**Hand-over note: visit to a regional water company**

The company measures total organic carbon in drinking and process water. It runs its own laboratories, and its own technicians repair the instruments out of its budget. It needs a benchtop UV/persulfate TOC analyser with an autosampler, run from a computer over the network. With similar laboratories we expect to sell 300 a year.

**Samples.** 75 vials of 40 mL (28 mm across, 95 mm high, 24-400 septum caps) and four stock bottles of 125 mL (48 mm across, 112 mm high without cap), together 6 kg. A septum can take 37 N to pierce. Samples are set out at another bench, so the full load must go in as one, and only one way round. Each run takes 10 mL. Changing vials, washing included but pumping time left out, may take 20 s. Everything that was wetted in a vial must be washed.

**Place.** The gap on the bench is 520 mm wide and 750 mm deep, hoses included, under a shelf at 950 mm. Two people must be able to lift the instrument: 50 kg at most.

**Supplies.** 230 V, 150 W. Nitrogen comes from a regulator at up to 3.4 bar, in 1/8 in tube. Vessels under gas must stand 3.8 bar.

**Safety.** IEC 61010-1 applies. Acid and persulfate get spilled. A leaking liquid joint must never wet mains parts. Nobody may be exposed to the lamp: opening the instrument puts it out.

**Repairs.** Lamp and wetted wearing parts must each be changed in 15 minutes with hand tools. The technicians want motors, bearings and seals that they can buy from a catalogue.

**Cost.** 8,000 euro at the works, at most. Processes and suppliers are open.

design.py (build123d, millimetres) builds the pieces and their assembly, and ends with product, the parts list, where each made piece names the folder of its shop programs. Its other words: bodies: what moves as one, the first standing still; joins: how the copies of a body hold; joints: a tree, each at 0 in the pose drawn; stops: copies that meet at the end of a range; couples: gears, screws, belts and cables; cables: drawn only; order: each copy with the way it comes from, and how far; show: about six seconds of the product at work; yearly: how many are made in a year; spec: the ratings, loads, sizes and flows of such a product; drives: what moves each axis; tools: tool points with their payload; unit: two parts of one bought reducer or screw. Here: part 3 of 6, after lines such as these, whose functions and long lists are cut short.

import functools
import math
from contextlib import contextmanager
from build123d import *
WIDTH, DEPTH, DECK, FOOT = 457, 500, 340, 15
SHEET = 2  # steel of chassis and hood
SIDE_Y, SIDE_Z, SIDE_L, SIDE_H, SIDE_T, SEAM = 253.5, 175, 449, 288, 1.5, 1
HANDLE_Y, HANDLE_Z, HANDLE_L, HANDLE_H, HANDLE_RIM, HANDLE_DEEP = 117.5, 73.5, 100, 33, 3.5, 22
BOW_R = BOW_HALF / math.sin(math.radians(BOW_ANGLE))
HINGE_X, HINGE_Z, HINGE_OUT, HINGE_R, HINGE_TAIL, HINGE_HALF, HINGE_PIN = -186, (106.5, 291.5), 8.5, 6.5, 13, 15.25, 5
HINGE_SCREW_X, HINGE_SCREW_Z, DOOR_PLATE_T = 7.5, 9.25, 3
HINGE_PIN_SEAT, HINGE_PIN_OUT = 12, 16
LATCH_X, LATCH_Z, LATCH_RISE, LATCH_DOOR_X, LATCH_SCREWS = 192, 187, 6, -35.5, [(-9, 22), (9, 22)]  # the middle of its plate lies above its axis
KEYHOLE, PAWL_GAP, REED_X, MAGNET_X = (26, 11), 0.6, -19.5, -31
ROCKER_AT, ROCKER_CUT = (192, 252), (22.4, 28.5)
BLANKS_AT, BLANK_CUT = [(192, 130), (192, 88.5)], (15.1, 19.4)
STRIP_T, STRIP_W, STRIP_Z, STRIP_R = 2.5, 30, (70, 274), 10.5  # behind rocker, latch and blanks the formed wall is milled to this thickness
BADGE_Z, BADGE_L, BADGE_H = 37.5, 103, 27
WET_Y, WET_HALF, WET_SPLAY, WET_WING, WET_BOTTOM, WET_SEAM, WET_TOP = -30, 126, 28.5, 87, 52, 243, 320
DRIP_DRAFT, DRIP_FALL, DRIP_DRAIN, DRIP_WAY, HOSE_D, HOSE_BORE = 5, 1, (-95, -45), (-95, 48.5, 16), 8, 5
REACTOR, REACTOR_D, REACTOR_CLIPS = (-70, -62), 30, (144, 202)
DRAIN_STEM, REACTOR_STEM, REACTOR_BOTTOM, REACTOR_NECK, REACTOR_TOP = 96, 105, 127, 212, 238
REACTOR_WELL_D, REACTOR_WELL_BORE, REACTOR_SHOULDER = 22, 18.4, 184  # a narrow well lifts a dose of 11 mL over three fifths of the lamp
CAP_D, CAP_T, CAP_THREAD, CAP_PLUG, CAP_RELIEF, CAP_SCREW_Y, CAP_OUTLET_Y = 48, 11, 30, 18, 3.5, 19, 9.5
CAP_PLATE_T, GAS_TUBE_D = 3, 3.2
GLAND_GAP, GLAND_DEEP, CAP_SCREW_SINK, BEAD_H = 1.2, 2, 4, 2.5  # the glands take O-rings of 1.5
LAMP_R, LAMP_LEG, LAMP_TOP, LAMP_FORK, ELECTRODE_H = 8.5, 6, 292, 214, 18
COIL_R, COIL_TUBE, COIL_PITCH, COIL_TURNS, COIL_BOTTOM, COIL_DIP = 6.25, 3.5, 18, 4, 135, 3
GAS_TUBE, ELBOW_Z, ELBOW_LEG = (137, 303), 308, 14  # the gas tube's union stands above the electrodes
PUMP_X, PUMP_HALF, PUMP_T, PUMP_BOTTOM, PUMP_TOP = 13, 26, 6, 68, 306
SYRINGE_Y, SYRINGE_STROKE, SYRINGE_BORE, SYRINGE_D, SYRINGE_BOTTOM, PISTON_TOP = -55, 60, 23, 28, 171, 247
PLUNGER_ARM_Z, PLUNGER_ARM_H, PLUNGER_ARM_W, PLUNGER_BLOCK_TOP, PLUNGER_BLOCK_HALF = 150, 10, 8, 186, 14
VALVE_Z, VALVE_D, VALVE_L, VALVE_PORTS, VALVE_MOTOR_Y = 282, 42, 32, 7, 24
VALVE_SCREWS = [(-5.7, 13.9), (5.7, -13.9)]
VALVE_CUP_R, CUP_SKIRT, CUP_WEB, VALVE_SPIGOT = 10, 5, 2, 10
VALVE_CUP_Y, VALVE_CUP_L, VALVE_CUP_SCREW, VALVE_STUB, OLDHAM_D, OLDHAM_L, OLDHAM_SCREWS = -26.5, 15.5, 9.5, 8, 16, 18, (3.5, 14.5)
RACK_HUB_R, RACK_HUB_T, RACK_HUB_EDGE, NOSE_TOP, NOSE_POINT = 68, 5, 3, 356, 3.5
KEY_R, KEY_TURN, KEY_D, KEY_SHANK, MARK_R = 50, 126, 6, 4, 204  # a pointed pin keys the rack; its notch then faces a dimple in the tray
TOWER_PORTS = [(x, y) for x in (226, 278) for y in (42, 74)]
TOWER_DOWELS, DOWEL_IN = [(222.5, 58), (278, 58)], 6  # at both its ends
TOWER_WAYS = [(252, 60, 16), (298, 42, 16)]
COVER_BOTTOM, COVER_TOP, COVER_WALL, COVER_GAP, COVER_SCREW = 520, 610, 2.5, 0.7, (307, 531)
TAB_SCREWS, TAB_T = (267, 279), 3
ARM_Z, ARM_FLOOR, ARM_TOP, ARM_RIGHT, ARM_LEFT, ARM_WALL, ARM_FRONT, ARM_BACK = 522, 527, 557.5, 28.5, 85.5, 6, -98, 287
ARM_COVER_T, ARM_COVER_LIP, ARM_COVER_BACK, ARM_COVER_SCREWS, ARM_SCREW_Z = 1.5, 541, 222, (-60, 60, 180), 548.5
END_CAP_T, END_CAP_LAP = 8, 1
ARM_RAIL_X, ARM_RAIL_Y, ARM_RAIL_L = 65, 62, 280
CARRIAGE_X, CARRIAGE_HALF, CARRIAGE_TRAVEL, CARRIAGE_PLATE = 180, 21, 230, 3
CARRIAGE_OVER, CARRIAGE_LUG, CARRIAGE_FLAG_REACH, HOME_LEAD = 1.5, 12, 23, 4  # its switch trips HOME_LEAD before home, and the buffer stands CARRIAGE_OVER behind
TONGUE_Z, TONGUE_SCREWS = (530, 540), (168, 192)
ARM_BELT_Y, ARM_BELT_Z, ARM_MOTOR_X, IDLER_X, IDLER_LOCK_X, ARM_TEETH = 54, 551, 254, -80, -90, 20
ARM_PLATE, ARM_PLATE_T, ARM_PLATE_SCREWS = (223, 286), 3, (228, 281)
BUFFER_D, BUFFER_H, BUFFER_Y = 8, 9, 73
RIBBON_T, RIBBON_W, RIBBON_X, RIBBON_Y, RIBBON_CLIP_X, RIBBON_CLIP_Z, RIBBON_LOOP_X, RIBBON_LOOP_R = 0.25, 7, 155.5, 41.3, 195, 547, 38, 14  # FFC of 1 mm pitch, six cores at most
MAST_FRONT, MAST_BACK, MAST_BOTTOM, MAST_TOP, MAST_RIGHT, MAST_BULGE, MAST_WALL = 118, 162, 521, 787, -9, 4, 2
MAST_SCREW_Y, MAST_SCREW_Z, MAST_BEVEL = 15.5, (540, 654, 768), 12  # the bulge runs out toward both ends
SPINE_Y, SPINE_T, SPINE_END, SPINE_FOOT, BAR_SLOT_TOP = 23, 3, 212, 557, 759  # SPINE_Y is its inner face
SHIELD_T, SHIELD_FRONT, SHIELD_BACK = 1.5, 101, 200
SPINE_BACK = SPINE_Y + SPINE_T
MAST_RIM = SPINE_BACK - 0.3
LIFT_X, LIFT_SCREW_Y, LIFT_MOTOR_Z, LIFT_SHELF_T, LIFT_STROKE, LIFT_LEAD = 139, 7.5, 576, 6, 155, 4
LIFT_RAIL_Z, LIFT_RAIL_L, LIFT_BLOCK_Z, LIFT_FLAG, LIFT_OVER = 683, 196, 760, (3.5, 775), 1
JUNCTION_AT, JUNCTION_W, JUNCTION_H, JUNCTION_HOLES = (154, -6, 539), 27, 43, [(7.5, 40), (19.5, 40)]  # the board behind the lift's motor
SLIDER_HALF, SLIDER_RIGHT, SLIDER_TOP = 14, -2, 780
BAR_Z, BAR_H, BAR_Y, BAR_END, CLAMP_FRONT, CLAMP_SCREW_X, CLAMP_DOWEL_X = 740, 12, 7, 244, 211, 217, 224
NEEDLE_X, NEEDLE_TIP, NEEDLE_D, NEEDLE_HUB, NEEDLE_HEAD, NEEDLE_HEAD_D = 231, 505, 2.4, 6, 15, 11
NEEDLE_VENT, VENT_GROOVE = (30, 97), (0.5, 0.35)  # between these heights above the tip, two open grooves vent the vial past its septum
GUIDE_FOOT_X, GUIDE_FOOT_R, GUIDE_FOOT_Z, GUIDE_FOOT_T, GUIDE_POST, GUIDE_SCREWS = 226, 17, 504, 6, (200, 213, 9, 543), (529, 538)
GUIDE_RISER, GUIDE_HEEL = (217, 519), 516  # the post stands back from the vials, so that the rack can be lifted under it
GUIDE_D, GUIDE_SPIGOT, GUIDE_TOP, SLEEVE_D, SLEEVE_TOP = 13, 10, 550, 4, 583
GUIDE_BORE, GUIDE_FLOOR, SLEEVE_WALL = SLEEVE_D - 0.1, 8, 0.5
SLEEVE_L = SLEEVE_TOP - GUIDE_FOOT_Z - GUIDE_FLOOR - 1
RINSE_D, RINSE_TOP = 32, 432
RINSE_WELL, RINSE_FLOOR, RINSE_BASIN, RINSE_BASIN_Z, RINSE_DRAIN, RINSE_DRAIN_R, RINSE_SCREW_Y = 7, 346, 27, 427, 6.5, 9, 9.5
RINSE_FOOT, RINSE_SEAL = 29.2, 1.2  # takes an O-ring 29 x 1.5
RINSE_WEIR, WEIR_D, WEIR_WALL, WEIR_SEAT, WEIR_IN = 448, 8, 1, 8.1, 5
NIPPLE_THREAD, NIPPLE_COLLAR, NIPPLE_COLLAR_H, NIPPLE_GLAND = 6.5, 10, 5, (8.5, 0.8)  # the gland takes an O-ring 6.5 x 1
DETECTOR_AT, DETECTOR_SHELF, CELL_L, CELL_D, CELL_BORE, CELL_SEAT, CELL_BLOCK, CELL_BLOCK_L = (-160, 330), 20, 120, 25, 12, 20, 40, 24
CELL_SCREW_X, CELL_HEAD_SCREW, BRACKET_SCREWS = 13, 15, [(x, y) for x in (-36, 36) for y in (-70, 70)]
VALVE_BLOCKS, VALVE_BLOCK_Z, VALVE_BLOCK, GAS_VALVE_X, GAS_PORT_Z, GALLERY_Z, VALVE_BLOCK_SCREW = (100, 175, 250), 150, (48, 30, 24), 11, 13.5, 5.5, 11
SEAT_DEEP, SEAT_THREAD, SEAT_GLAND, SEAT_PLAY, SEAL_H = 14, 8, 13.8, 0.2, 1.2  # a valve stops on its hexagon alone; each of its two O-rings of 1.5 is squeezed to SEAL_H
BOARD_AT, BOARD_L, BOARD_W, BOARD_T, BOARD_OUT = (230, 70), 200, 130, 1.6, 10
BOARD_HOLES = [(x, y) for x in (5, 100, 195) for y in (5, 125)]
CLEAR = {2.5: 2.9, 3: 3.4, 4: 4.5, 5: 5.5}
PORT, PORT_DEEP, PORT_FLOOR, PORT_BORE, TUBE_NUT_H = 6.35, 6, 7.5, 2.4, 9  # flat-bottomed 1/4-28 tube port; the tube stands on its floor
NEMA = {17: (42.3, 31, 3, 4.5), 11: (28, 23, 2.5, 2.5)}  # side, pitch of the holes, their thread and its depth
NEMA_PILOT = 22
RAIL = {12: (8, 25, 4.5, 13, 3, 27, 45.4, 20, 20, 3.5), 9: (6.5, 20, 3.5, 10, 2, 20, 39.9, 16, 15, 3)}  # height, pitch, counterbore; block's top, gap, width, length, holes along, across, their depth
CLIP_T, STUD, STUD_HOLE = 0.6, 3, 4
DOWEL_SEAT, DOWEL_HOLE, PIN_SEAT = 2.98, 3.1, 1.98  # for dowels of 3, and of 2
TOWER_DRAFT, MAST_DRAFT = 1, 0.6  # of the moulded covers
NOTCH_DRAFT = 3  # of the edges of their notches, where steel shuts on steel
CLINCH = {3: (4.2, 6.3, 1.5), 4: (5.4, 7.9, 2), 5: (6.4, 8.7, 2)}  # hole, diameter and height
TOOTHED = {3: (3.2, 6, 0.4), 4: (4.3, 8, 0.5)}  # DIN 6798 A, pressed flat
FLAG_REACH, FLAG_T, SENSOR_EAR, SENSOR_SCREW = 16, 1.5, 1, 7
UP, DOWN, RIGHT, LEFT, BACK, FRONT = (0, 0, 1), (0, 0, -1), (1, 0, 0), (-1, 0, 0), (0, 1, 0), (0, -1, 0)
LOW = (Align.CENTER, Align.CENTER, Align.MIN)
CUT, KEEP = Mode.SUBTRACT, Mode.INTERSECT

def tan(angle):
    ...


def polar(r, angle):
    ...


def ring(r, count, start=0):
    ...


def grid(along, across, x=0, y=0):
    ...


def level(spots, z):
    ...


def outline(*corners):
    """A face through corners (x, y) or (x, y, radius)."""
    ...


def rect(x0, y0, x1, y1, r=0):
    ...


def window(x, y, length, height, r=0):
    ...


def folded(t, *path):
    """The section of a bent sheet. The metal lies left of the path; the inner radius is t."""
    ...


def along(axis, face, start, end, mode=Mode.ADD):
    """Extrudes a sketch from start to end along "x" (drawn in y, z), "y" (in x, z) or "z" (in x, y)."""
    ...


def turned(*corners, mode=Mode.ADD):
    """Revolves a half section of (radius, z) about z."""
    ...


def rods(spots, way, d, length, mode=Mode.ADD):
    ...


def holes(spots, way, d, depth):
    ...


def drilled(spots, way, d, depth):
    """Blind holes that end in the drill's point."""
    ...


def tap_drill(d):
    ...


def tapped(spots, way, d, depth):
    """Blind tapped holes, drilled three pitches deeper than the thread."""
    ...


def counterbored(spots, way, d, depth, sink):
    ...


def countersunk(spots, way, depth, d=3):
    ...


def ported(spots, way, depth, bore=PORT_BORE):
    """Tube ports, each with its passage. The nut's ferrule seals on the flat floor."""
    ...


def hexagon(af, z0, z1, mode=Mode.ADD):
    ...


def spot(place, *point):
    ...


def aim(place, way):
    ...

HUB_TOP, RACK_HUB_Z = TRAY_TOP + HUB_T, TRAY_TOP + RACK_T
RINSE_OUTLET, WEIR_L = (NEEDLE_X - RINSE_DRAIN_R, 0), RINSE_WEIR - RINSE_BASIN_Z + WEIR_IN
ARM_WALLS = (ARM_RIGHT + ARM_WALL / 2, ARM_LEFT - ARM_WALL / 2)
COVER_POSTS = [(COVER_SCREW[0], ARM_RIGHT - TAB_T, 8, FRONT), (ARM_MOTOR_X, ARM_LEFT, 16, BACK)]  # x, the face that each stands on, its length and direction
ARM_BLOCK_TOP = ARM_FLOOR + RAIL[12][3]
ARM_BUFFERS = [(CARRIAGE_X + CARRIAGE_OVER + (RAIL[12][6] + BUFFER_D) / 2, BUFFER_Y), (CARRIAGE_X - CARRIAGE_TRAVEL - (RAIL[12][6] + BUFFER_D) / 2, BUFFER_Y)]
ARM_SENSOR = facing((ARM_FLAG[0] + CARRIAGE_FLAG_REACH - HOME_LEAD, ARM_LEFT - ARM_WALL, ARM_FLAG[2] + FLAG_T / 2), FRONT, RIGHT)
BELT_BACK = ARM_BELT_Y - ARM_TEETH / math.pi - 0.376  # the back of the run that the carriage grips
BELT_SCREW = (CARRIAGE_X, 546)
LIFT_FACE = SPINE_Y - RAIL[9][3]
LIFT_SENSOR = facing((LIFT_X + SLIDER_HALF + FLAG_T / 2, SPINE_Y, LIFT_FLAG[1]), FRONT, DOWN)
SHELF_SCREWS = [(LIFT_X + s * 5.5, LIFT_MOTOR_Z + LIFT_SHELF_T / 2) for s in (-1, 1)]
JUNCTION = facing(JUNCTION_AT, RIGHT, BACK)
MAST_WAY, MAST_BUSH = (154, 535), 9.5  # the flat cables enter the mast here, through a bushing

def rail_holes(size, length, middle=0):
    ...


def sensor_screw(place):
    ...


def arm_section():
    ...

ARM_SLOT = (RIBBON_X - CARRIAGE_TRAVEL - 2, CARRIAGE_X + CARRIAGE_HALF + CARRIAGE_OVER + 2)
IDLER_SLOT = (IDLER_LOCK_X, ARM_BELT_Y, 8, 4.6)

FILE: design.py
def make_arm_beam():  # an extruded channel; its right wall is milled away where the carriage runs
    thick = ARM_FLOOR - ARM_Z
    with BuildPart() as beam:
        along("x", arm_section(), ARM_FRONT, ARM_BACK)
        along("z", rect(ARM_SLOT[0], ARM_RIGHT, ARM_SLOT[1], ARM_RIGHT + ARM_WALL), ARM_FLOOR, ARM_TOP, CUT)
        along("z", window(*IDLER_SLOT, 2.2), ARM_Z, ARM_FLOOR, CUT)
        holes(level([(x, ARM_RAIL_Y) for x in rail_holes(12, ARM_RAIL_L, ARM_RAIL_X)] + ARM_BUFFERS, ARM_Z), UP, 3, thick)
        holes(level(TOWER_PORTS, ARM_Z), UP, CLEAR[5], thick)
        holes(level(TOWER_DOWELS, ARM_Z), UP, DOWEL_HOLE, thick)
        holes([(*TOWER_WAYS[0][:2], ARM_Z)], UP, TOWER_WAYS[0][2], thick)
        tapped([(ARM_FRONT, y, ARM_SCREW_Z) for y in ARM_WALLS], RIGHT, 3, 8)
        tapped([(x, y, ARM_TOP) for x in ARM_PLATE_SCREWS for y in ARM_WALLS], DOWN, 3, 7)
        holes([(x, ARM_LEFT - ARM_WALL, ARM_SCREW_Z) for x in ARM_COVER_SCREWS] + [sensor_screw(ARM_SENSOR)], BACK, 3, ARM_WALL)
        holes([(x, ARM_RIGHT, COVER_SCREW[1]) for x in TAB_SCREWS] + [(COVER_POSTS[1][0], ARM_LEFT - ARM_WALL, COVER_SCREW[1])], BACK, 3, ARM_WALL)
    return beam.part


def make_arm_cover():
    right, left, top = ARM_RIGHT - ARM_COVER_T, ARM_LEFT + ARM_COVER_T, ARM_TOP + ARM_COVER_T
    with BuildPart() as cover:
        along("x", folded(ARM_COVER_T, (left, ARM_COVER_LIP), (left, top), (right, top), (right, ARM_COVER_LIP)), ARM_FRONT, ARM_COVER_BACK)
        holes([(x, ARM_LEFT, ARM_SCREW_Z) for x in ARM_COVER_SCREWS], BACK, CLEAR[3], ARM_COVER_T)
    return cover.part


def make_end_cap():
    right, left, top = ARM_RIGHT - ARM_COVER_T, ARM_LEFT + ARM_COVER_T + END_CAP_LAP, ARM_TOP + ARM_COVER_T + END_CAP_LAP
    with BuildPart() as cap:
        shape = outline((ARM_RIGHT, ARM_Z, 2.5), (left, ARM_Z, 2.5), (left, top, 2.5), (right, top, 2.5), (right, ARM_COVER_LIP + 3, 2.5), (ARM_RIGHT, ARM_COVER_LIP - 1, 6))  # the mast's shield passes its step
        along("x", shape, ARM_FRONT - END_CAP_T, ARM_FRONT)
        counterbored([(ARM_FRONT - END_CAP_T, y, ARM_SCREW_Z) for y in (*ARM_WALLS, ARM_BELT_Y)], RIGHT, 3, END_CAP_T, 4.5)
    return cap.part


IDLER_SEAT = ARM_BELT_Z - 5


def make_idler_block():  # the middle screw of the end cap draws it forward, the screw from below locks it
    front = ARM_FRONT + 3
    with BuildPart() as block:
        along("z", rect(front, ARM_BELT_Y - 8, IDLER_X + 4.5, ARM_BELT_Y + 8, 1), ARM_FLOOR, IDLER_SEAT)
        along("z", rect(front, ARM_BELT_Y - 8, front + 5, ARM_BELT_Y + 8, 1), IDLER_SEAT, ARM_TOP - 3)
        tapped([(IDLER_X, ARM_BELT_Y, IDLER_SEAT)], DOWN, 3, 8)
        tapped([(IDLER_LOCK_X, ARM_BELT_Y, ARM_FLOOR)], UP, 4, 8)
        holes([(front, ARM_BELT_Y, ARM_SCREW_Z)], RIGHT, 3, 5)
    return block.part


def make_arm_motor_plate():
    with BuildPart() as plate:
        along("z", rect(ARM_PLATE[0], ARM_RIGHT - 1.5, ARM_PLATE[1], ARM_LEFT + 1.5, 3), 0, ARM_PLATE_T)
        holes([(ARM_MOTOR_X, ARM_BELT_Y, 0)], UP, NEMA_PILOT + 0.4, ARM_PLATE_T)  # NEMA 17
        holes(level(grid(NEMA[17][1], NEMA[17][1], ARM_MOTOR_X, ARM_BELT_Y) + [(x, y) for x in ARM_PLATE_SCREWS for y in ARM_WALLS], 0), UP, CLEAR[3], ARM_PLATE_T)
    return plate.part


def make_carriage():
    tongue, top, back = SPINE_BACK + SHIELD_T, ARM_BLOCK_TOP + CARRIAGE_PLATE, ARM_RAIL_Y + 15
    with BuildPart() as carriage:
        section = outline((tongue, TONGUE_Z[0]), (BELT_BACK, TONGUE_Z[0]), (BELT_BACK, ARM_BLOCK_TOP), (back, ARM_BLOCK_TOP), (back, top), (BELT_BACK, top),
                          (BELT_BACK, ARM_BELT_Z + 4), (BELT_BACK - CARRIAGE_LUG, ARM_BELT_Z + 4), (BELT_BACK - CARRIAGE_LUG, TONGUE_Z[1]), (tongue, TONGUE_Z[1]))
        along("x", section, CARRIAGE_X - CARRIAGE_HALF, CARRIAGE_X + CARRIAGE_HALF)
        holes(level(grid(*RAIL[12][7:9], CARRIAGE_X, ARM_RAIL_Y), ARM_BLOCK_TOP), UP, CLEAR[3], CARRIAGE_PLATE)
        tapped([(x, tongue, sum(TONGUE_Z) / 2) for x in TONGUE_SCREWS], BACK, 4, 10)
        holes([(BELT_SCREW[0], BELT_BACK, BELT_SCREW[1])], FRONT, CLEAR[3], CARRIAGE_LUG)
    return carriage.part


def make_carriage_flag():  # under two of the block's screws, so that it can't turn
    pitch = RAIL[12][7]
    with BuildPart() as flag:
        along("z", rect(-pitch - 4, -4, CARRIAGE_FLAG_REACH, 4, 1), 0, FLAG_T)
        holes([(-pitch, 0, 0), (0, 0, 0)], UP, CLEAR[3], FLAG_T)
    return flag.part


def make_home_flag():
    with BuildPart() as flag:
        along("z", rect(-4, -4, FLAG_REACH, 4, 1), 0, FLAG_T)
        holes([(0, 0, 0)], UP, CLEAR[3], FLAG_T)
    return flag.part


# ======== Mast ========

def foot_screws():
    return [((GUIDE_POST[0] + GUIDE_POST[1]) / 2, z) for z in GUIDE_SCREWS]

def make_mast_spine():
    front, back, face = MAST_FRONT + MAST_WALL + 0.1, MAST_BACK, SPINE_BACK
    low, high = MAST_BOTTOM + MAST_WALL + 1, MAST_TOP - MAST_WALL - 1
    with BuildPart() as spine:
        along("z", folded(SPINE_T, (back - 2 * SPINE_T, face), (front, face), (front, MAST_SCREW_Y - 5.5)), low, high)
        along("z", folded(SPINE_T, (back, LIFT_FACE + 1), (back, face), (LIFT_X, face)), SPINE_FOOT + SPINE_T, BAR_SLOT_TOP - 1)
        along("x", rect(BAR_Y, BAR_Z + BAR_H + LIFT_OVER, LIFT_FACE + 1, BAR_SLOT_TOP - 1), back - SPINE_T, back)  # stops the bar at the top
        along("y", rect(LIFT_X, BAR_SLOT_TOP - 1 + SPINE_T, back - MAST_WALL - 0.5, high), SPINE_Y, face)
        along("y", outline((LIFT_X, low), (SPINE_END, low, 2), (SPINE_END, SPINE_FOOT, 2), (LIFT_X, SPINE_FOOT)), SPINE_Y, face)
        holes([(MAST_WAY[0], SPINE_Y, MAST_WAY[1])], BACK, MAST_BUSH, SPINE_T)
        holes([(LIFT_X, SPINE_Y, z) for z in rail_holes(9, LIFT_RAIL_L, LIFT_RAIL_Z)] + [sensor_screw(LIFT_SENSOR)], BACK, 3, SPINE_T)
        countersunk([(x, SPINE_Y, sum(TONGUE_Z) / 2) for x in TONGUE_SCREWS], BACK, SPINE_T, 4)
        countersunk([(x, face, z) for x, z in SHELF_SCREWS + foot_screws()], FRONT, SPINE_T)
        holes([(front, MAST_SCREW_Y, z) for z in MAST_SCREW_Z], RIGHT, 3, SPINE_T)
    return spine.part


def make_slot_shield():  # covers the arm's slot where the flat cable comes out
    with BuildPart() as shield:
        along("y", rect(SHIELD_FRONT, MAST_BOTTOM + MAST_WALL + 1, SHIELD_BACK, ARM_COVER_LIP - 1, 1), SPINE_BACK, SPINE_BACK + SHIELD_T)
        along("y", window(MAST_WAY[0], MAST_WAY[1] + 4, MAST_BUSH + 2, MAST_BUSH + 10, 3), SPINE_BACK, SPINE_BACK + SHIELD_T, CUT)
        holes([(x, SPINE_BACK, sum(TONGUE_Z) / 2) for x in TONGUE_SCREWS], BACK, CLEAR[4], SHIELD_T)
    return shield.part


def make_lift_shelf():
    half = NEMA[11][0] / 2
    with BuildPart() as shelf:
        along("z", rect(LIFT_X - half, LIFT_SCREW_Y - half, JUNCTION_AT[0], SPINE_Y, 2), 0, LIFT_SHELF_T)
        holes([(LIFT_X, LIFT_SCREW_Y, 0)], UP, NEMA_PILOT + 0.1, LIFT_SHELF_T)  # NEMA 11
        holes(level(grid(NEMA[11][1], NEMA[11][1], LIFT_X, LIFT_SCREW_Y), 0), UP, CLEAR[2.5], LIFT_SHELF_T)
        holes([(x, SPINE_Y, LIFT_SHELF_T / 2) for x, _ in SHELF_SCREWS], FRONT, 3, 10)
        holes([spot(Pos(0, 0, -LIFT_MOTOR_Z) * JUNCTION, *p, 0) for p in JUNCTION_HOLES], LEFT, 2.5, 7)
    return shelf.part


def make_junction_board():  # joins the two flat cables to the leads of the lift's motor and home switch
    with BuildPart() as board:
        along("z", rect(0, 0, JUNCTION_W, JUNCTION_H), 0, BOARD_T)
        holes(level(JUNCTION_HOLES, 0), UP, 2.7, BOARD_T)
    return board.part


def make_needle_slider():
    front, back = LIFT_X - SLIDER_HALF, LIFT_X + SLIDER_HALF
    with BuildPart() as slider:
        along("y", rect(front, BAR_Z, back, SLIDER_TOP), SLIDER_RIGHT, LIFT_FACE)
        along("y", outline((front, BAR_Z), (BAR_END, BAR_Z), (BAR_END, BAR_Z + BAR_H), (back, BAR_Z + BAR_H, 4.5), (back, SLIDER_TOP), (front, SLIDER_TOP)), BAR_Y, LIFT_FACE)
        counterbored([(x, SLIDER_RIGHT, z) for x, z in grid(RAIL[9][8], RAIL[9][7], LIFT_X, LIFT_BLOCK_Z)], BACK, 3, LIFT_FACE - SLIDER_RIGHT, 7.5)
        holes([(LIFT_X, LIFT_SCREW_Y, BAR_Z)], UP, 7, SLIDER_TOP - BAR_Z)
        drilled([(LIFT_X, LIFT_SCREW_Y, BAR_Z)], UP, 9.2, 10.5)
        tapped([(LIFT_X + s * 8, LIFT_SCREW_Y, BAR_Z) for s in (-1, 1)], UP, 3, 6)
        tapped([(back, *LIFT_FLAG)], LEFT, 3, 5)
        holes([(CLAMP_SCREW_X, BAR_Y, BAR_Z + BAR_H / 2)], BACK, 4, LIFT_FACE - BAR_Y)
        holes([(CLAMP_DOWEL_X, BAR_Y, BAR_Z + BAR_H / 2)], BACK, DOWEL_SEAT, LIFT_FACE - BAR_Y)
    return slider.part


def make_needle_clamp():
    right, middle = 1 - BAR_Y, BAR_Z + BAR_H / 2
    with BuildPart() as clamp:
        along("y", rect(CLAMP_FRONT, BAR_Z, BAR_END, BAR_Z + BAR_H, 1), right, BAR_Y)
        holes([(CLAMP_SCREW_X, right, middle)], BACK, CLEAR[4], BAR_Y - right)
        drilled([(CLAMP_DOWEL_X, BAR_Y, middle)], FRONT, DOWEL_HOLE, 5)
        holes([(NEEDLE_X, 0, BAR_Z)], UP, NEEDLE_HUB + 0.1, BAR_H)
        holes([(BAR_END, 0, middle)], LEFT, 4, BAR_END - NEEDLE_X)
        holes([(NEEDLE_X, right, middle)], BACK, 3, -right)
    return clamp.part


def mast_cover_body(wall):
    front, back, right = MAST_FRONT + wall, MAST_BACK - wall, MAST_RIGHT + wall
    with BuildPart() as body:
        extrude(Plane.XZ.offset(-MAST_RIM) * rect(front, MAST_BOTTOM + wall, back, MAST_TOP - wall), MAST_RIM - right + MAST_BULGE + 1, dir=FRONT, taper=MAST_DRAFT)
        with BuildSketch(Plane.XY.offset(MAST_BOTTOM)):
            with BuildLine():
                ThreePointArc((front, right), ((front + back) / 2, right - MAST_BULGE), (back, right))
                Polyline((back, right), (back + 1, MAST_RIM + 1), (front - 1, MAST_RIM + 1), (front, right))
            make_face()
        extrude(amount=MAST_TOP - MAST_BOTTOM, mode=KEEP)
        fillet([e for e in body.edges() if e.center().Y < SPINE_Y], 0.8 if wall else 0.8 + MAST_WALL)
        for end, way in ((MAST_BOTTOM, 1), (MAST_TOP, -1)):
            along("x", outline((right + MAST_BULGE, end - way * MAST_BEVEL), (right - 2 * MAST_BULGE, end + 2 * way * MAST_BEVEL), (right - 2 * MAST_BULGE, end - way * MAST_BEVEL)), MAST_FRONT, MAST_BACK, CUT)
    return body.part


def mast_cover_notch():  # with the spine's flange it leaves the slot for the bar
    low, foot, slot, high = MAST_BOTTOM + MAST_WALL + 0.5, SPINE_FOOT + 2, BAR_Z - LIFT_STROKE - 2, BAR_SLOT_TOP
    spine, flange, bar, lean = SPINE_Y - 0.3, LIFT_FACE + 0.5, BAR_Y - 1.5, tan(NOTCH_DRAFT)
    return outline((MAST_RIM, low), (spine, low + (MAST_RIM - spine) * lean), (spine, foot), (flange, foot + (spine - flange) * lean),
                   (flange, slot - (flange - bar) * lean), (bar, slot), (bar, high), (MAST_RIM, high + (MAST_RIM - bar) * lean))


def mast_cover_shell():
    with BuildPart() as shell:
        add(mast_cover_body(0))
        add(mast_cover_body(MAST_WALL), mode=CUT)
        along("x", mast_cover_notch(), MAST_BACK - MAST_WALL - 1, MAST_BACK, CUT)
    return shell.part


def make_mast_cover():
    with BuildPart() as cover:
        add(mast_cover_shell())
        holes([(MAST_FRONT - 1, MAST_SCREW_Y, z) for z in MAST_SCREW_Z], RIGHT, CLEAR[3], MAST_WALL + 2)
    return cover.part


def make_guide_foot():  # strips the vial off the needle
    (front, back, right, top), (riser, knee), toe = GUIDE_POST, GUIDE_RISER, GUIDE_FOOT_X - GUIDE_FOOT_R
    with BuildPart() as foot:
        with BuildSketch(Plane.XY.offset(GUIDE_FOOT_Z)):
            with Locations((GUIDE_FOOT_X, 0)):
                Circle(GUIDE_FOOT_R)
            add(outline((toe, 0), (GUIDE_FOOT_X, 0), (GUIDE_FOOT_X, GUIDE_FOOT_R), (riser, GUIDE_FOOT_R, 5.5), (riser, SPINE_Y), (toe, SPINE_Y)))
        extrude(amount=GUIDE_FOOT_T)
        along("z", rect(toe, right, riser, SPINE_Y), GUIDE_FOOT_Z + GUIDE_FOOT_T, knee)
        along("z", rect(front, right, back, SPINE_Y), GUIDE_HEEL, top)
        holes([(NEEDLE_X, 0, GUIDE_FOOT_Z)], UP, GUIDE_SPIGOT, GUIDE_FOOT_T)
        holes([(GUIDE_FOOT_X + GUIDE_FOOT_R, 0, GUIDE_FOOT_Z + GUIDE_FOOT_T / 2)], LEFT, 3, GUIDE_FOOT_X + GUIDE_FOOT_R - NEEDLE_X)  # the guide's set screw
        tapped([(x, SPINE_Y, z) for x, z in foot_screws()], FRONT, 3, 8)
    return foot.part


def make_needle_guide():
    r, spigot, top = GUIDE_D / 2, GUIDE_SPIGOT / 2 - 0.03, GUIDE_TOP - GUIDE_FOOT_Z
    with BuildPart() as guide:
        turned((0, 0), (spigot - 0.5, 0), (spigot, 0.5), (spigot, GUIDE_FOOT_T), (r, GUIDE_FOOT_T), (r, top - 3), (r - 3, top), (0, top))
        holes([(0, 0, top)], DOWN, GUIDE_BORE, top - GUIDE_FLOOR)  # its floor keeps the sleeve from dropping through
        holes([(0, 0, 0)], UP, SLEEVE_D - 2 * SLEEVE_WALL, GUIDE_FLOOR)
    return guide.part


def make_guide_sleeve():
    with BuildPart() as sleeve:
        Cylinder(SLEEVE_D / 2, SLEEVE_L, align=LOW)
        holes([(0, 0, 0)], UP, SLEEVE_D - 2 * SLEEVE_WALL, SLEEVE_L)
    return sleeve.part


def make_rinse_station():  # water from the needle's side port fills the blind well, rises along the needle and spills from the weir tube into the basin, which drains
    r, foot, basin, top, floor, stem = RINSE_D / 2, RINSE_FOOT / 2, RINSE_BASIN / 2, RINSE_TOP - DECK, RINSE_BASIN_Z - DECK, 9
    with BuildPart() as station:
        turned((0, 0), (foot, 0), (foot, RINSE_SEAL), (r, RINSE_SEAL), (r, top - 0.5), (r - 0.5, top), (basin, top), (basin, floor), (0, floor))  # an O-ring in its foot seals the deck's holes
        drilled([(0, 0, floor)], DOWN, RINSE_WELL, RINSE_BASIN_Z - RINSE_FLOOR)
        holes([(0, 0, floor)], DOWN, WEIR_SEAT, WEIR_IN)
        drilled([(-RINSE_DRAIN_R, 0, floor)], DOWN, RINSE_DRAIN, floor - stem - 1)
        holes([(-RINSE_DRAIN_R, 0, 0)], UP, PORT, NIPPLE_THREAD + 1)
        holes([(-RINSE_DRAIN_R, 0, 0)], UP, tap_drill(PORT), stem + 1)
        tapped([(0, s * RINSE_SCREW_Y, 0) for s in (-1, 1)], UP, 3, 7)
    return station.part


def make_weir_tube():  # cemented into the rinse station
    with BuildPart() as tube:
        Cylinder(WEIR_D / 2, WEIR_L, align=LOW)
        holes([(0, 0, 0)], UP, WEIR_D - 2 * WEIR_WALL, WEIR_L)
    return tube.part


# ======== Gas valves and infrared detector ========

def make_valve_block():  # two cartridge valves, each between a port on top and the common port in the end
    length, height, thick = VALVE_BLOCK
    seats = [(s * GAS_VALVE_X, 0, thick) for s in (-1, 1)]
    with BuildPart() as block:
        along("z", window(0, 0, length, height, 1), 0, thick)
        holes(seats, DOWN, SEAT_GLAND, SEAL_H)
        holes(seats, DOWN, 10, SEAT_THREAD + 1)  # M10 x 1
        holes(seats, DOWN, tap_drill(10), SEAT_DEEP)
        drilled(seats, DOWN, 2.8, thick - GALLERY_Z)
        ported([(x, height / 2, GAS_PORT_Z) for x, _, _ in seats], FRONT, height / 2)
        ported([(length / 2, 0, GALLERY_Z)], LEFT, length / 2)
        drilled([(length / 2, 0, GALLERY_Z)], LEFT, PORT_BORE, length / 2 + GAS_VALVE_X + 3)
        holes([(0, s * VALVE_BLOCK_SCREW, 0) for s in (-1, 1)], UP, CLEAR[3], thick)
    return block.part


CELL_SPIGOT, CELL_LEAD_IN, WINDOW_DEEP, CELL_PORT_Z = 8, 0.8, 3.2, 14.4
CELL_GROOVE = (8.8, 3, 5)  # radius, from and to
PIPE_D, PIPE_PLAY, PIPE_L = 13, 0.06, CELL_L + 2 * CELL_SPIGOT - 1


def make_detector_cell():  # it carries the light pipe, which is bonded in and lies between the blocks' shoulders; an O-ring 17 x 1.5 seals each end
    bore, seat, half = PIPE_D / 2, CELL_SEAT / 2 - 0.03, CELL_L / 2
    floor, near, far = CELL_GROOVE
    end = [(CELL_D / 2, half), (seat, half), (seat, half + near), (floor, half + near), (floor, half + far), (seat, half + far), (seat, half + CELL_SPIGOT - 1), (seat - 0.5, half + CELL_SPIGOT - 0.5), (bore, half + CELL_SPIGOT - 0.5)]
    with BuildPart() as cell:
        turned(*end, *[(r, -z) for r, z in end[::-1]])
    return cell.part


def make_cell_block():
    half = CELL_BLOCK / 2
    with BuildPart() as block:
        along("z", window(0, 0, CELL_BLOCK, CELL_BLOCK, 2), 0, CELL_BLOCK_L)
        holes([(0, 0, 0)], UP, CELL_SEAT, CELL_SPIGOT)
        Cone(CELL_SEAT / 2 + CELL_LEAD_IN, CELL_SEAT / 2, CELL_LEAD_IN, align=LOW, mode=CUT)  # leads the O-ring in
        holes([(0, 0, 0)], UP, CELL_BORE, CELL_BLOCK_L)
        holes([(0, 0, CELL_BLOCK_L)], DOWN, CELL_SEAT, WINDOW_DEEP)
        ported([(0, half, CELL_PORT_Z)], FRONT, half)
        tapped([(s * CELL_HEAD_SCREW, 0, CELL_BLOCK_L) for s in (-1, 1)], DOWN, 3, 7)
        tapped([(s * CELL_SCREW_X, -half, CELL_BLOCK_L / 2) for s in (-1, 1)], BACK, 4, 7)
    return block.part


def make_detector_bracket():
    under = DETECTOR_SHELF - SHEET
    with BuildPart() as bracket:
        along("y", folded(SHEET, (-44, 0), (-24, 0), (-24, under), (24, under), (24, 0), (44, 0)), -90, 90)
        holes(level(BRACKET_SCREWS, 0), UP, CLEAR[3], SHEET)
        holes(level(grid(2 * CELL_SCREW_X, CELL_L + CELL_BLOCK_L), under), UP, CLEAR[4], SHEET)
    return bracket.part


def make_controller_board():
    with BuildPart() as board:
        along("z", rect(0, 0, BOARD_L, BOARD_W), 0, BOARD_T)
        holes(level(BOARD_HOLES, 0), UP, 3.2, BOARD_T)
    return board.part


# ======== Other bought parts ========

HEADS = {"ISO4762": {2.5: (4.5, 2.5, 2), 3: (5.5, 3, 2.5), 4: (7, 4, 3), 5: (8.5, 5, 4)}, "ISO7380": {2.5: (4.7, 1.4, 1.5), 3: (5.7, 1.65, 2), 4: (7.6, 2.2, 2.5), 5: (9.5, 2.75, 3)}, "ISO10642": {3: (6.72, 1.86, 2), 4: (8.96, 2.48, 2.5)}, "ISO4026": {3: (3, 0, 1.5), 4: (4, 0, 2)}}


def make_screw(standard, d, length):
    (across, high, key), r, tip = HEADS[standard][d], d / 2, 0.12 * d
    head = {"ISO4762": [(r, 0), (across / 2, 0), (across / 2, 0.9 * high), (across / 2 - 0.1 * high, high), (0, high)],
            "ISO7380": [(r, 0), (across / 2, 0), (across / 2, 0.15 * high), (0.42 * across, 0.66 * high, 0.3 * across), (0.21 * across, high), (0, high)],
            "ISO10642": [(r, -high), (across / 2, 0), (0, 0)], "ISO4026": [(r, 0), (0, 0)]}[standard]
    with BuildPart() as screw:
        turned((0, -length), (r - tip, -length), (r, tip - length), *head)
        hexagon(key, head[-1][1] - 0.55 * key, head[-1][1], CUT)
    return screw.part


def make_nut(d, af, high):
    with BuildPart() as nut:
        hexagon(af, 0, high)
        holes([(0, 0, 0)], UP, d, high)
    return nut.part


def make_dome_nut():
    with BuildPart() as nut:
        hexagon(5.5, 0, 2.4)
        turned((0, 2.4), (2.6, 2.4), (2.6, 6, 2.5), (0, 6))
        holes([(0, 0, 0)], UP, 3, 4.4)
    return nut.part


def sleeve(bore, d, z0, z1):
    with BuildPart() as body:
        turned((bore / 2, z0), (d / 2, z0), (d / 2, z1), (bore / 2, z1))
    return body.part


def make_hexagon_spacer(length):
    with BuildPart() as spacer:
        hexagon(5.5, 0, length)
        rods([(0, 0, 0)], DOWN, 3, 6)
        holes([(0, 0, length)], DOWN, 3, 6)
    return spacer.part


def make_clinch_nut(d):
    shank, body, high = CLINCH[d]
    with BuildPart() as nut:
        turned((d / 2, -0.9), (shank / 2, -0.9), (shank / 2, 0), (body / 2, 0), (body / 2, high), (d / 2, high))
    return nut.part


def make_toothed_washer(d):  # its teeth cut through the coat and earth the panel; they aren't drawn
    bore, outside, thick = TOOTHED[d]
    return sleeve(bore, outside, 0, thick)


def make_mains_clip():
    with BuildPart() as clip:
        along("y", outline((-9, 0), (9, 0), (9, 4.2, 1.5), (-7, 4.2), (-8, 4.8), (-8.4, 4.1), (-7.2, 3.2), (8, 3.2), (8, 1), (-9, 1)), -8, 8)
    return clip.part


def make_flat_cable_clip():
    half, room = RIBBON_W / 2 + 0.3, 2 * RIBBON_T + 0.2
    with BuildPart() as clip:
        along("x", outline((-5.5, 0), (-half, 0), (-half, room), (half, room), (half, 0), (5.5, 0), (5.5, 1.6, 0.6), (-5.5, 1.6, 0.6)), -4, 4)
    return clip.part


def make_lead_clip():
    with BuildPart() as clip:
        along("x", outline((-2.5, 0), (-0.9, 0), (-0.9, 1.8), (0.9, 1.8), (0.9, 0), (2.5, 0), (2.5, 2.5, 0.6), (-2.5, 2.5, 0.6)), -5, 5)
    return clip.part


def make_stud():
    with BuildPart() as stud:
        turned((0, 0), (STUD / 2, 0), (STUD / 2, 9.65), (STUD / 2 - 0.35, 10), (0, 10))
    return stud.part


def make_bumper(d, high):
    with BuildPart() as bumper:
        turned((0, 0), (d / 2, 0), (0.42 * d, -high), (0, -high))
    return bumper.part


def make_key_pin():
    shank, r, top = KEY_SHANK / 2, KEY_D / 2 - 0.01, NOSE_TOP - HUB_TOP
    with BuildPart() as pin:
        turned((0, -6.5), (shank - 0.4, -6.5), (shank, -6), (shank, 0), (r, 0), (r, top - NOSE_POINT), (0.8, top), (0, top))
    return pin.part


def make_receptacle(tab):
    with BuildPart() as receptacle:
        along("z", window(0, 0, tab + 2.6, 4, 1), 0, 20)
        along("z", window(0, 0, tab, 0.8), 0, 9, CUT)
        holes([(0, 0, 20)], DOWN, 2.4, 9)
    return receptacle.part


def make_block(length, width, high):
    with BuildPart() as block:
        along("z", window(0, 0, length, width, 0.5), 0, high)
    return block.part


def make_oldham_coupling():  # its disc, which takes up 1 mm and half a degree, is drawn fast to its hubs
    r, hub = OLDHAM_D / 2, OLDHAM_L / 2 - 1
    with BuildPart() as coupling:
        turned((2.5, 0), (r, 0), (r, hub), (r - 0.5, hub), (r - 0.5, OLDHAM_L - hub), (r, OLDHAM_L - hub), (r, OLDHAM_L), (2.5, OLDHAM_L))
        holes([(0, 0, z) for z in OLDHAM_SCREWS], RIGHT, 3, r)
    return coupling.part


def make_hose_nipple():  # its collar bears on the port's face, and holds an O-ring against it
    neck = NIPPLE_COLLAR_H + 4
    with BuildPart() as nipple:
        rods([(0, 0, 0)], UP, NIPPLE_COLLAR, NIPPLE_COLLAR_H)
        holes([(0, 0, 0)], UP, *NIPPLE_GLAND)
        rods([(0, 0, 0)], UP, 6, NIPPLE_GLAND[1])
        rods([(0, 0, 0)], DOWN, PORT, NIPPLE_THREAD)
        hexagon(8, NIPPLE_COLLAR_H, neck)
        turned((0, neck), (2.6, neck), (2.6, neck + 6), (3, neck + 6), (2.4, neck + 10), (0, neck + 10))
        holes([(0, 0, -NIPPLE_THREAD)], UP, 4, NIPPLE_THREAD + neck + 10)
    return nipple.part


def make_drain_elbow():
    with BuildPart() as elbow:
        turned((0, 0), (7, 0), (7, -1), (4.5, -1), (4.5, -9.5, 1), (0, -9.5))
        rods([(0, 0, -5.3)], BACK, 5.6, 20)
        holes([(0, 0, 0)], DOWN, HOSE_BORE, 7.3)
        holes([(0, 0, -5.3)], BACK, 4, 20)
    return elbow.part


def make_dowel(d, length):
    r, tip = d / 2, 0.1 * d
    with BuildPart() as pin:
        turned((0, 0), (r - tip, 0), (r, tip), (r, length - tip), (r - tip, length), (0, length))
    return pin.part


def make_o_ring(bore, cord):
    with BuildPart() as seal:
        Torus((bore + cord) / 2, cord / 2)
    return seal.part


def make_grommet(hole):
    r, bore = hole / 2, hole * 0.38
    with BuildPart() as grommet:
        turned((bore, 2), (bore, -SHEET - 2), (r + 0.2, -SHEET - 2), (r + 1.2, -SHEET), (r, -SHEET), (r, 0), (r + 2.5, 0), (r + 2.5, 2, 0.8))
    return grommet.part


def make_snap_bushing():
    r, panel = MAST_BUSH / 2, SPINE_T
    with BuildPart() as bushing:
        turned((r - 0.8, 0.8), (r - 0.8, -panel - 1), (r - 0.2, -panel - 1), (r + 0.3, -panel), (r, -panel), (r, 0), (r + 0.8, 0), (r + 0.8, 0.8))
        for turn in (0, 90):  # four fingers
            along("z", Rot(0, 0, turn) * window(0, 0, 2 * MAST_BUSH, 1.2), -panel - 1, 0, CUT)
    return bushing.part


def barbs(half, wall, width):
    """Snap wedges on the upper and lower side of a body, just behind a wall."""
    for s in (-1, 1):
        along("x", outline((s * (half - 0.2), -wall - 0.1), (s * (half + 0.7), -wall - 0.1), (s * (half - 0.2), -wall - 5)), -width / 2, width / 2)


def make_pocket_handle():
    length, height = HANDLE_L - 2 * HANDLE_RIM - 0.3, HANDLE_H - 2 * HANDLE_RIM - 0.3
    with BuildPart() as handle:
        along("z", window(0, 0, HANDLE_L, HANDLE_H, 2), 0, 1.5)
        along("z", window(0, 0, length, height, 1.5), -HANDLE_DEEP, 0)
        barbs(height / 2, SIDE_T, 40)
        along("z", window(0, 0, length - 3, height - 3, 1), 1.5 - HANDLE_DEEP, 1.5, CUT)
    return handle.part


def make_rocker_switch():
    height = ROCKER_CUT[1] - 0.3
    with BuildPart() as switch:
        along("z", window(0, 0, 25, 31, 1), 0, 2.2)
        along("z", window(0, 0, ROCKER_CUT[0] - 1, height, 2), -17, 0)
        barbs(height / 2, STRIP_T, 9)
        along("x", outline((-12, 2), (12, 2), (12, 3), (0, 3.5, 20), (-12, 7, 0.5)), -9, 9)
        for x, y in grid(11, 10):  # tabs 6.3 x 0.8
            along("z", window(x, y, 6.3, 0.8), -26, -17)
    return switch.part


def make_blank():
    height = BLANK_CUT[1] - 0.3
    with BuildPart() as blank:
        along("z", window(0, 0, 18, 22.5, 1), 0, 1.5)
        along("z", window(0, 0, BLANK_CUT[0] - 1, height, 2), -9, 0)
        barbs(height / 2, STRIP_T, 6)
        along("z", window(0, 0, BLANK_CUT[0] - 3, height - 2, 1), -9, 0, CUT)
    return blank.part


def make_badge():
    with BuildPart() as badge:
        with BuildSketch(Plane.XZ):
            SlotOverall(BADGE_L, BADGE_H)
        extrude(amount=5, both=True)
        with Locations((0, BOW_R, 0)):
            Cylinder(BOW_R + 1.2, 2 * BADGE_H, mode=KEEP)
            Cylinder(BOW_R, 2 * BADGE_H, mode=CUT)
    return badge.part


def make_hinge_base():
    top = HINGE_OUT + HINGE_R
    with BuildPart() as base:
        along("y", outline((-HINGE_R, 0), (HINGE_TAIL, 0), (HINGE_TAIL, 9, 3), (4, top, 6), (-HINGE_R, top, 6)), -3 * HINGE_HALF, -HINGE_HALF)
        holes([(0, -HINGE_HALF, HINGE_OUT)], FRONT, HINGE_PIN - 0.12, HINGE_PIN_SEAT)
        holes([(HINGE_SCREW_X, -2 * HINGE_HALF - 0.5 + s * HINGE_SCREW_Z, 0) for s in (-1, 1)], UP, 4, 7)
    return base.part


def make_hinge_pin():
    with BuildPart() as pin:
        rods([(0, -HINGE_HALF - HINGE_PIN_SEAT, HINGE_OUT)], BACK, HINGE_PIN - 0.1, HINGE_PIN_SEAT + HINGE_PIN_OUT)
    return pin.part


def make_hinge_leaf():
    top = HINGE_OUT + HINGE_R
    with BuildPart() as leaf:
        along("y", outline((-HINGE_R, top, 4), (-HINGE_R, top - 2 * HINGE_R, 6), (4, top - 2 * HINGE_R, 6), (HINGE_TAIL, 6, 3), (HINGE_TAIL, top)), -HINGE_HALF, HINGE_HALF)
        holes([(0, -HINGE_HALF, HINGE_OUT)], BACK, HINGE_PIN, HINGE_PIN_OUT + 2)
        holes([(HINGE_SCREW_X, s * HINGE_SCREW_Z, top) for s in (-1, 1)], DOWN, 4, 7)
    return leaf.part


def make_latch_body():
    with BuildPart() as body:
        along("z", rect(-14, -9, 14, 26, 3), DOOR_PLATE_T, DOOR_PLATE_T + 2)
        rods([(0, 0, DOOR_PLATE_T)], UP, 13, 6)
        holes([(0, 0, 0)], UP, 8.1, 12)
        holes(level(LATCH_SCREWS, DOOR_PLATE_T), UP, CLEAR[3], 2)
    return body.part


def make_latch_lever():
    with BuildPart() as lever:
        rods([(0, 0, -STRIP_T - 3)], UP, 8, STRIP_T + 13)
        along("z", rect(-4, -4, 4, 12, 2), -STRIP_T - PAWL_GAP - 3, -STRIP_T - PAWL_GAP)  # the pawl
        along("x", outline((6, 9.1), (6, 23, 6), (-34, 23, 1.5), (-34, 18, 1.5), (-5, 18, 3), (-5, 9.1)), -7.5, 7.5)
    return lever.part


def stepper(size, length, shaft):
    side, pitch, thread, deep = NEMA[size]
    with BuildPart() as case:
        along("z", window(0, 0, side, side), -length, 0)
        chamfer(case.edges().filter_by(Axis.Z), side / 14)
        rods([(0, 0, 0)], UP, NEMA_PILOT, 2)
        holes([(0, 0, 2)], DOWN, shaft + 0.2, length - 3)
        holes(level(grid(pitch, pitch), 0), DOWN, thread, deep)
        along("y", window(0, 6 - length, side * 0.38, 5), -side / 2, 5 - side / 2, CUT)  # socket
    return case.part


def rotor(length, d, out, flat=0):
    with BuildPart() as shaft:
        turned((0, 5.2 - length), (d / 2, 5.2 - length), (d / 2, out - 0.5), (d / 2 - 0.5, out), (0, out))
        if flat:
            along("z", rect(d / 2 - 0.5, -d, d, d), out - flat, out, CUT)
    return shaft.part


def make_lift_nut():
    with BuildPart() as nut:
        along("z", window(0, 0, 22, 11, 1), -3, 0)
        rods([(0, 0, 0)], UP, 9, 10)
        holes([(0, 0, -3)], UP, 6.1, 13)
        holes(level(ring(8, 2), -3), UP, CLEAR[3], 3)
    return nut.part


def make_pump_nut():
    with BuildPart() as nut:
        turned((4.05, -10), (5.1, -10), (5.1, 0), (11, 0), (11, 3.5), (4.05, 3.5))
        holes(level(ring(8, 4), 0), UP, 3.5, 3.5)
    return nut.part


def rail_section(size, play):
    w, h = size / 2 + play, RAIL[size][0]
    right = [(w, -play), (w, 0.45 * h), (w - 0.9, 0.58 * h), (w - 0.9, 0.68 * h), (w, 0.8 * h), (w, h + play)]
    return outline(*right, *[(-y, z) for y, z in right[::-1]])


def make_rail(size, length):
    with BuildPart() as rail:
        along("x", rail_section(size, 0), -length / 2, length / 2)
        counterbored([(x, 0, RAIL[size][0]) for x in rail_holes(size, length)], DOWN, 3, RAIL[size][0], RAIL[size][2])
    return rail.part


def make_rail_block(size):
    top, gap, width, length, pitch, across, deep = RAIL[size][3:]
    with BuildPart() as block:
        along("x", rect(-width / 2, gap, width / 2, top, 0.4), 5 - length / 2, length / 2 - 5)
        along("x", rect(0.4 - width / 2, gap, width / 2 - 0.4, top - 0.5), -length / 2, length / 2)
        along("x", rail_section(size, 0.1), -length / 2, length / 2, CUT)
        holes(level(grid(pitch, across), top), DOWN, 3, deep)
    return block.part


BELT_FORM = {2: (0.376, 0.254, 0.7, 6), 3: (0.85, 0.381, 1.15, 9)}  # GT2 and HTD 3M: back, land, tooth and width


def pulley(pitch, teeth, bore, hub=0, screw=3, turn=0):
    """Its teeth lie about z = 0, with a groove at the angle turn; the hub and its set screw lie above."""
    _, land, deep, width = BELT_FORM[pitch]
    r, half = teeth * pitch / math.tau - land, width / 2 + 0.5
    rim = [polar(r - down, turn + 360 * (k + f) / teeth) for k in range(teeth) for f, down in ((-0.36, 0), (-0.24, deep + 0.08), (0.24, deep + 0.08), (0.36, 0))]
    with BuildPart() as wheel:
        along("z", outline(*rim), -half, half)
        rods([(0, 0, half), (0, 0, -half - 0.75)], UP, 2 * r + 4, 0.75)
        if hub:
            rods([(0, 0, half)], UP, hub, 7)
            holes([(0, 0, half + 3.9)], RIGHT, screw, hub)
        holes([(0, 0, -10)], UP, bore, 30)
    return wheel.part


def belt_run(pitch, teeth, centres):
    r1, r2 = (n * pitch / math.tau for n in teeth)
    a = math.asin((r1 - r2) / centres)
    return r1, r2, a, centres * math.cos(a)


def belt_turns(pitch, teeth, centres):
    """Where a tooth of the belt lies on each pulley."""
    r1, r2, a, run = belt_run(pitch, teeth, centres)
    return 90 - math.degrees(a), 90 - math.degrees(a + (-run % pitch) / r2)


def belt(pitch, teeth, centres):
    """Round two pulleys, at the origin and on +x."""
    back, land, deep, width = BELT_FORM[pitch]
    r1, r2, a, run = belt_run(pitch, teeth, centres)
    wrap = r2 * (math.pi - 2 * a)
    length = 2 * run + wrap + r1 * (math.pi + 2 * a)
    count = round(length / pitch)

    def point(s, h):
        s %= length
        if s < run or run + wrap <= s < 2 * run + wrap:
            side, gone = (1, s) if s < run else (-1, 2 * run + wrap - s)
            return (r1 + h) * math.sin(a) + gone * math.cos(a), side * ((r1 + h) * math.cos(a) - gone * math.sin(a))
        x, r, t = (centres, r2, math.pi / 2 - a - (s - run) / r2) if s < run + wrap else (0, r1, a - math.pi / 2 - (s - 2 * run - wrap) / r1)
        return x + (r + h) * math.cos(t), (r + h) * math.sin(t)

    inside = [point((k + f) * length / count, -land - down) for k in range(count) for f, down in ((-0.32, 0), (-0.16, deep), (0.16, deep), (0.32, 0))]
    p, q = point(0, back), point(run, back)
    with BuildPart() as band:
        with BuildLine() as outside:
            Line(p, q)
            ThreePointArc(q, (centres + r2 + back, 0), (q[0], -q[1]))
            Line((q[0], -q[1]), (p[0], -p[1]))
            ThreePointArc((p[0], -p[1]), (-r1 - back, 0), p)
        along("z", Face(outside.wire(), [Wire.make_polygon(inside)]), -width / 2, width / 2)
    return band.part


def make_belt_clamp():
    tips, low = sum(BELT_FORM[2][:3]), ARM_BLOCK_TOP + CARRIAGE_PLATE - BELT_SCREW[1]
    with BuildPart() as clamp:
        along("x", outline((0, low), (tips + 3, low), (tips + 3, 9), (tips, 9), (tips, low + 1), (0, low + 1)), -6.5, 6.5)
        holes([(0, tips, 0)], BACK, 3, 3)
    return clamp.part


def make_home_switch():
    with BuildPart() as switch:
        along("x", outline((-4, 0), (4, 0), (4, 8), (1.5, 8), (1.5, 3), (-1.5, 3), (-1.5, 8), (-4, 8)), -2.5, 2.5)
        along("z", rect(0, -3.2, SENSOR_SCREW + 3.2, 3.2, 1), 0, SENSOR_EAR)
        holes([(SENSOR_SCREW, 0, 0)], UP, 3.2, SENSOR_EAR)
    return switch.part


def make_buffer():
    with BuildPart() as buffer:
        turned((0, -3), (1.5, -3), (1.5, 0), (BUFFER_D / 2, 0), (BUFFER_D / 2, BUFFER_H, 1), (0, BUFFER_H))
    return buffer.part


def make_thumb_screw(d, length, head, high, key=0):
    with BuildPart() as screw:
        rods([(0, 0, 0)], DOWN, d, length)
        turned((0, 0), (head / 3, 0), (head / 3, high / 4), (head / 2, high / 4), (head / 2, high, 1), (0, high))
        holes(level(ring(head / 2 + 0.3, 12), high / 4), UP, 1.4, high)
        if key:
            hexagon(key, high - 2, high, CUT)
    return screw.part


def make_tube_nut(tube):  # with its ferrule, which bottoms before the head does
    with BuildPart() as nut:
        rods([(0, 0, 1)], DOWN, PORT, PORT_DEEP + 0.4)
        rods([(0, 0, 0)], DOWN, 5, PORT_FLOOR)
        hexagon(8, 1, TUBE_NUT_H)
        holes([(0, 0, TUBE_NUT_H)], DOWN, tube + 0.1, TUBE_NUT_H + PORT_FLOOR)
    return nut.part


def make_union(tube):
    with BuildPart() as union:
        hexagon(14, 0, 4)
        rods([(0, 0, 4)], UP, 8, 4)
        hexagon(11, 8, 18)
        rods([(0, 0, 0)], DOWN, 10, 16)
        holes([(0, 0, 18)], DOWN, tube + 0.1, 34)
    return union.part

def make_needle():  # its vents are open grooves, which the rinse washes with the rest of its outside
    top, (wide, deep) = BAR_Z + BAR_H, VENT_GROOVE
    with BuildPart() as needle:
        turned((0, NEEDLE_TIP), (NEEDLE_D / 2, NEEDLE_TIP + 4), (NEEDLE_D / 2, BAR_Z), (NEEDLE_HUB / 2, BAR_Z), (NEEDLE_HUB / 2, top), (NEEDLE_HEAD_D / 2, top), (NEEDLE_HEAD_D / 2, top + NEEDLE_HEAD, 1), (0, top + NEEDLE_HEAD))
        ported([(0, 0, top + NEEDLE_HEAD)], DOWN, top + NEEDLE_HEAD - NEEDLE_TIP - 4, 1)
        for s in (-1, 1):
            along("z", window(0, s * NEEDLE_D / 2, wide, 2 * deep), *[NEEDLE_TIP + z for z in NEEDLE_VENT], CUT)
        holes([(0, 0, NEEDLE_TIP + 5)], RIGHT, 0.7, 2)  # side port
    return needle.part


VALVE_FACE = WET_Y - PUMP_T
VALVE_PORT_Z = VALVE_FACE - SYRINGE_Y
VALVE_ANGLES = [-45 + 45 * k for k in range(VALVE_PORTS)]


def make_valve_stator():
    with BuildPart() as stator:
        along("z", outline(*[(x, y, 4) for x, y in ring(VALVE_D / 2 / math.cos(math.pi / 8), 8, 22.5)]), 0, VALVE_L)
        for x, y in ring(1, 8):
            ported([(x * VALVE_D / 2, y * VALVE_D / 2, VALVE_PORT_Z)], (-x, -y, 0), VALVE_D / 2 - 5, 1.6)
        rods([(0, 0, 0)], DOWN, VALVE_SPIGOT - 0.04, 3)
        holes([(0, 0, -3)], UP, 5.1, 13)
        holes([(0, 0, 10)], UP, 14, 16)
        holes(level(VALVE_SCREWS, 0), UP, CLEAR[3], VALVE_L)
    return stator.part


def make_valve_rotor():  # it joins the syringe to one port at a time
    with BuildPart() as plug:
        turned((0, -21.5), (2.49, -21.5), (2.49, 10.05), (6.97, 10.05), (6.97, 25.95), (0, 25.95))
        holes([(0, -7, VALVE_PORT_Z)], BACK, 1.6, 14)
        along("z", rect(2, -3, 3, 3), -21.5, -13, CUT)
    return plug.part


def make_syringe_barrel():
    r, bore = SYRINGE_D / 2, SYRINGE_BORE / 2
    with BuildPart() as barrel:
        turned((bore, SYRINGE_BOTTOM), (r - 0.7, SYRINGE_BOTTOM), (r - 0.7, PISTON_TOP), (bore, PISTON_TOP))
    return barrel.part


def make_syringe_ends():
    top, r = VALVE_Z - VALVE_D / 2, SYRINGE_D / 2
    with BuildPart() as ends:
        turned((0.8, PISTON_TOP), (r - 0.7, PISTON_TOP), (r - 0.7, PISTON_TOP - 4.5), (r, PISTON_TOP - 4.5), (r, top - 1), (r - 1, top), (PORT / 2, top), (PORT / 2, top + PORT_DEEP - 0.6), (2.5, top + PORT_DEEP - 0.6), (2.5, top + PORT_FLOOR), (0.8, top + PORT_FLOOR))
        turned((r - 0.7, SYRINGE_BOTTOM), (r, SYRINGE_BOTTOM), (r, SYRINGE_BOTTOM + 11), (r - 0.7, SYRINGE_BOTTOM + 11))
    return ends.part


def make_syringe_plunger():
    low, r = PLUNGER_ARM_Z + PLUNGER_ARM_H, SYRINGE_BORE / 2 - 0.02
    with BuildPart() as plunger:
        turned((0, low), (5, low), (5, low + 8), (3, low + 8), (3, PISTON_TOP - 8), (r, PISTON_TOP - 8), (r, PISTON_TOP), (0, PISTON_TOP))
        holes([(0, 0, low)], UP, 3, 7)
    return plunger.part


def make_clip(d, out):  # its jaws are drawn a little closer than the glass
    r = d / 2 - 0.15
    with BuildPart() as clip:
        for grow, mode in ((CLIP_T, Mode.ADD), (0, CUT)):
            rods([(0, -5, out)], BACK, 2 * (r + grow), 10, mode)
            along("y", rect(-3.5 - grow, CLIP_T - grow, 3.5 + grow, out), -5, 5, mode)
        along("y", rect(-d, out + 0.25 * d, d, out + d), -5, 5, CUT)
        holes([(0, 0, 0)], UP, CLEAR[3], CLIP_T)
    return clip.part


def make_reactor_vessel():
    r, well, bore = REACTOR_D / 2, REACTOR_WELL_D / 2, REACTOR_WELL_BORE / 2
    with BuildPart() as vessel:
        turned((1.6, REACTOR_STEM), (PORT / 2, REACTOR_STEM), (PORT / 2, REACTOR_BOTTOM), (well, REACTOR_BOTTOM, 7.5), (well, REACTOR_SHOULDER - 1), (r, REACTOR_SHOULDER + 5), (r, REACTOR_NECK - 4), (r + 4, REACTOR_NECK + 2), (r + 4, REACTOR_TOP),
               (CAP_THREAD / 2, REACTOR_TOP), (CAP_THREAD / 2, REACTOR_NECK + 3), (r - 2, REACTOR_NECK - 3), (r - 2, REACTOR_SHOULDER + 6), (bore, REACTOR_SHOULDER), (bore, REACTOR_BOTTOM + 2, 6), (1.6, REACTOR_BOTTOM + 2))
    return vessel.part


def make_lamp():  # one tube, wound as a double helix round the gas tube; its legs are of doped quartz, which passes no UV-C
    start, legs = Rot(0, 0, -45), [(s * LAMP_R, 0) for s in (-1, 1)]
    coil = start * Edge.make_helix(COIL_PITCH, COIL_TURNS * COIL_PITCH, COIL_R, (0, 0, COIL_BOTTOM))
    bend = Edge.make_spline([(0, 0, COIL_BOTTOM - COIL_DIP), spot(start, COIL_R / 2, -COIL_R / 2, COIL_BOTTOM - 0.7 * COIL_DIP), coil @ 0], [aim(start, FRONT), coil % 0])
    rise = Edge.make_spline([coil @ 1, (LAMP_R, 0, LAMP_FORK)], [coil % 1, UP])
    with BuildPart() as strand:
        for path in (bend, coil, rise):
            sweep(Plane(path @ 0, z_dir=path % 0) * Face(Wire.make_circle(COIL_TUBE / 2)), path, is_frenet=path is coil)
    with BuildPart() as lamp:
        with PolarLocations(0, 2):
            add(strand.part)
        rods(level(legs, LAMP_FORK), UP, LAMP_LEG, LAMP_TOP - ELECTRODE_H - LAMP_FORK)
        rods(level(legs, REACTOR_TOP - CAP_PLUG), DOWN, LAMP_LEG + 1.5, BEAD_H)  # beads under the cap bear the gas's push
    return lamp.part


def make_gas_tube():
    with BuildPart() as tube:
        rods([(0, 0, GAS_TUBE[0])], UP, GAS_TUBE_D, GAS_TUBE[1] - GAS_TUBE[0])
        rods([(0, 0, REACTOR_TOP - CAP_PLUG)], DOWN, GAS_TUBE_D + 1.5, BEAD_H)
        holes([(0, 0, GAS_TUBE[0])], UP, 1.6, GAS_TUBE[1] - GAS_TUBE[0])
    return tube.part


def make_lamp_caps():
    with BuildPart() as caps:
        rods([(s * LAMP_R, 0, LAMP_TOP - ELECTRODE_H) for s in (-1, 1)], UP, LAMP_LEG - 0.5, ELECTRODE_H)
    return caps.part


def make_tube_union():  # from a glass stem of 1/4 in to a tube
    with BuildPart() as union:
        hexagon(14, 0, 11)
        rods([(0, 0, 11)], UP, 10, 8)
        hexagon(12, 19, 29)
        holes([(0, 0, 0)], UP, PORT, 11)
        holes([(0, 0, 0)], UP, 3.3, 29)
    return union.part
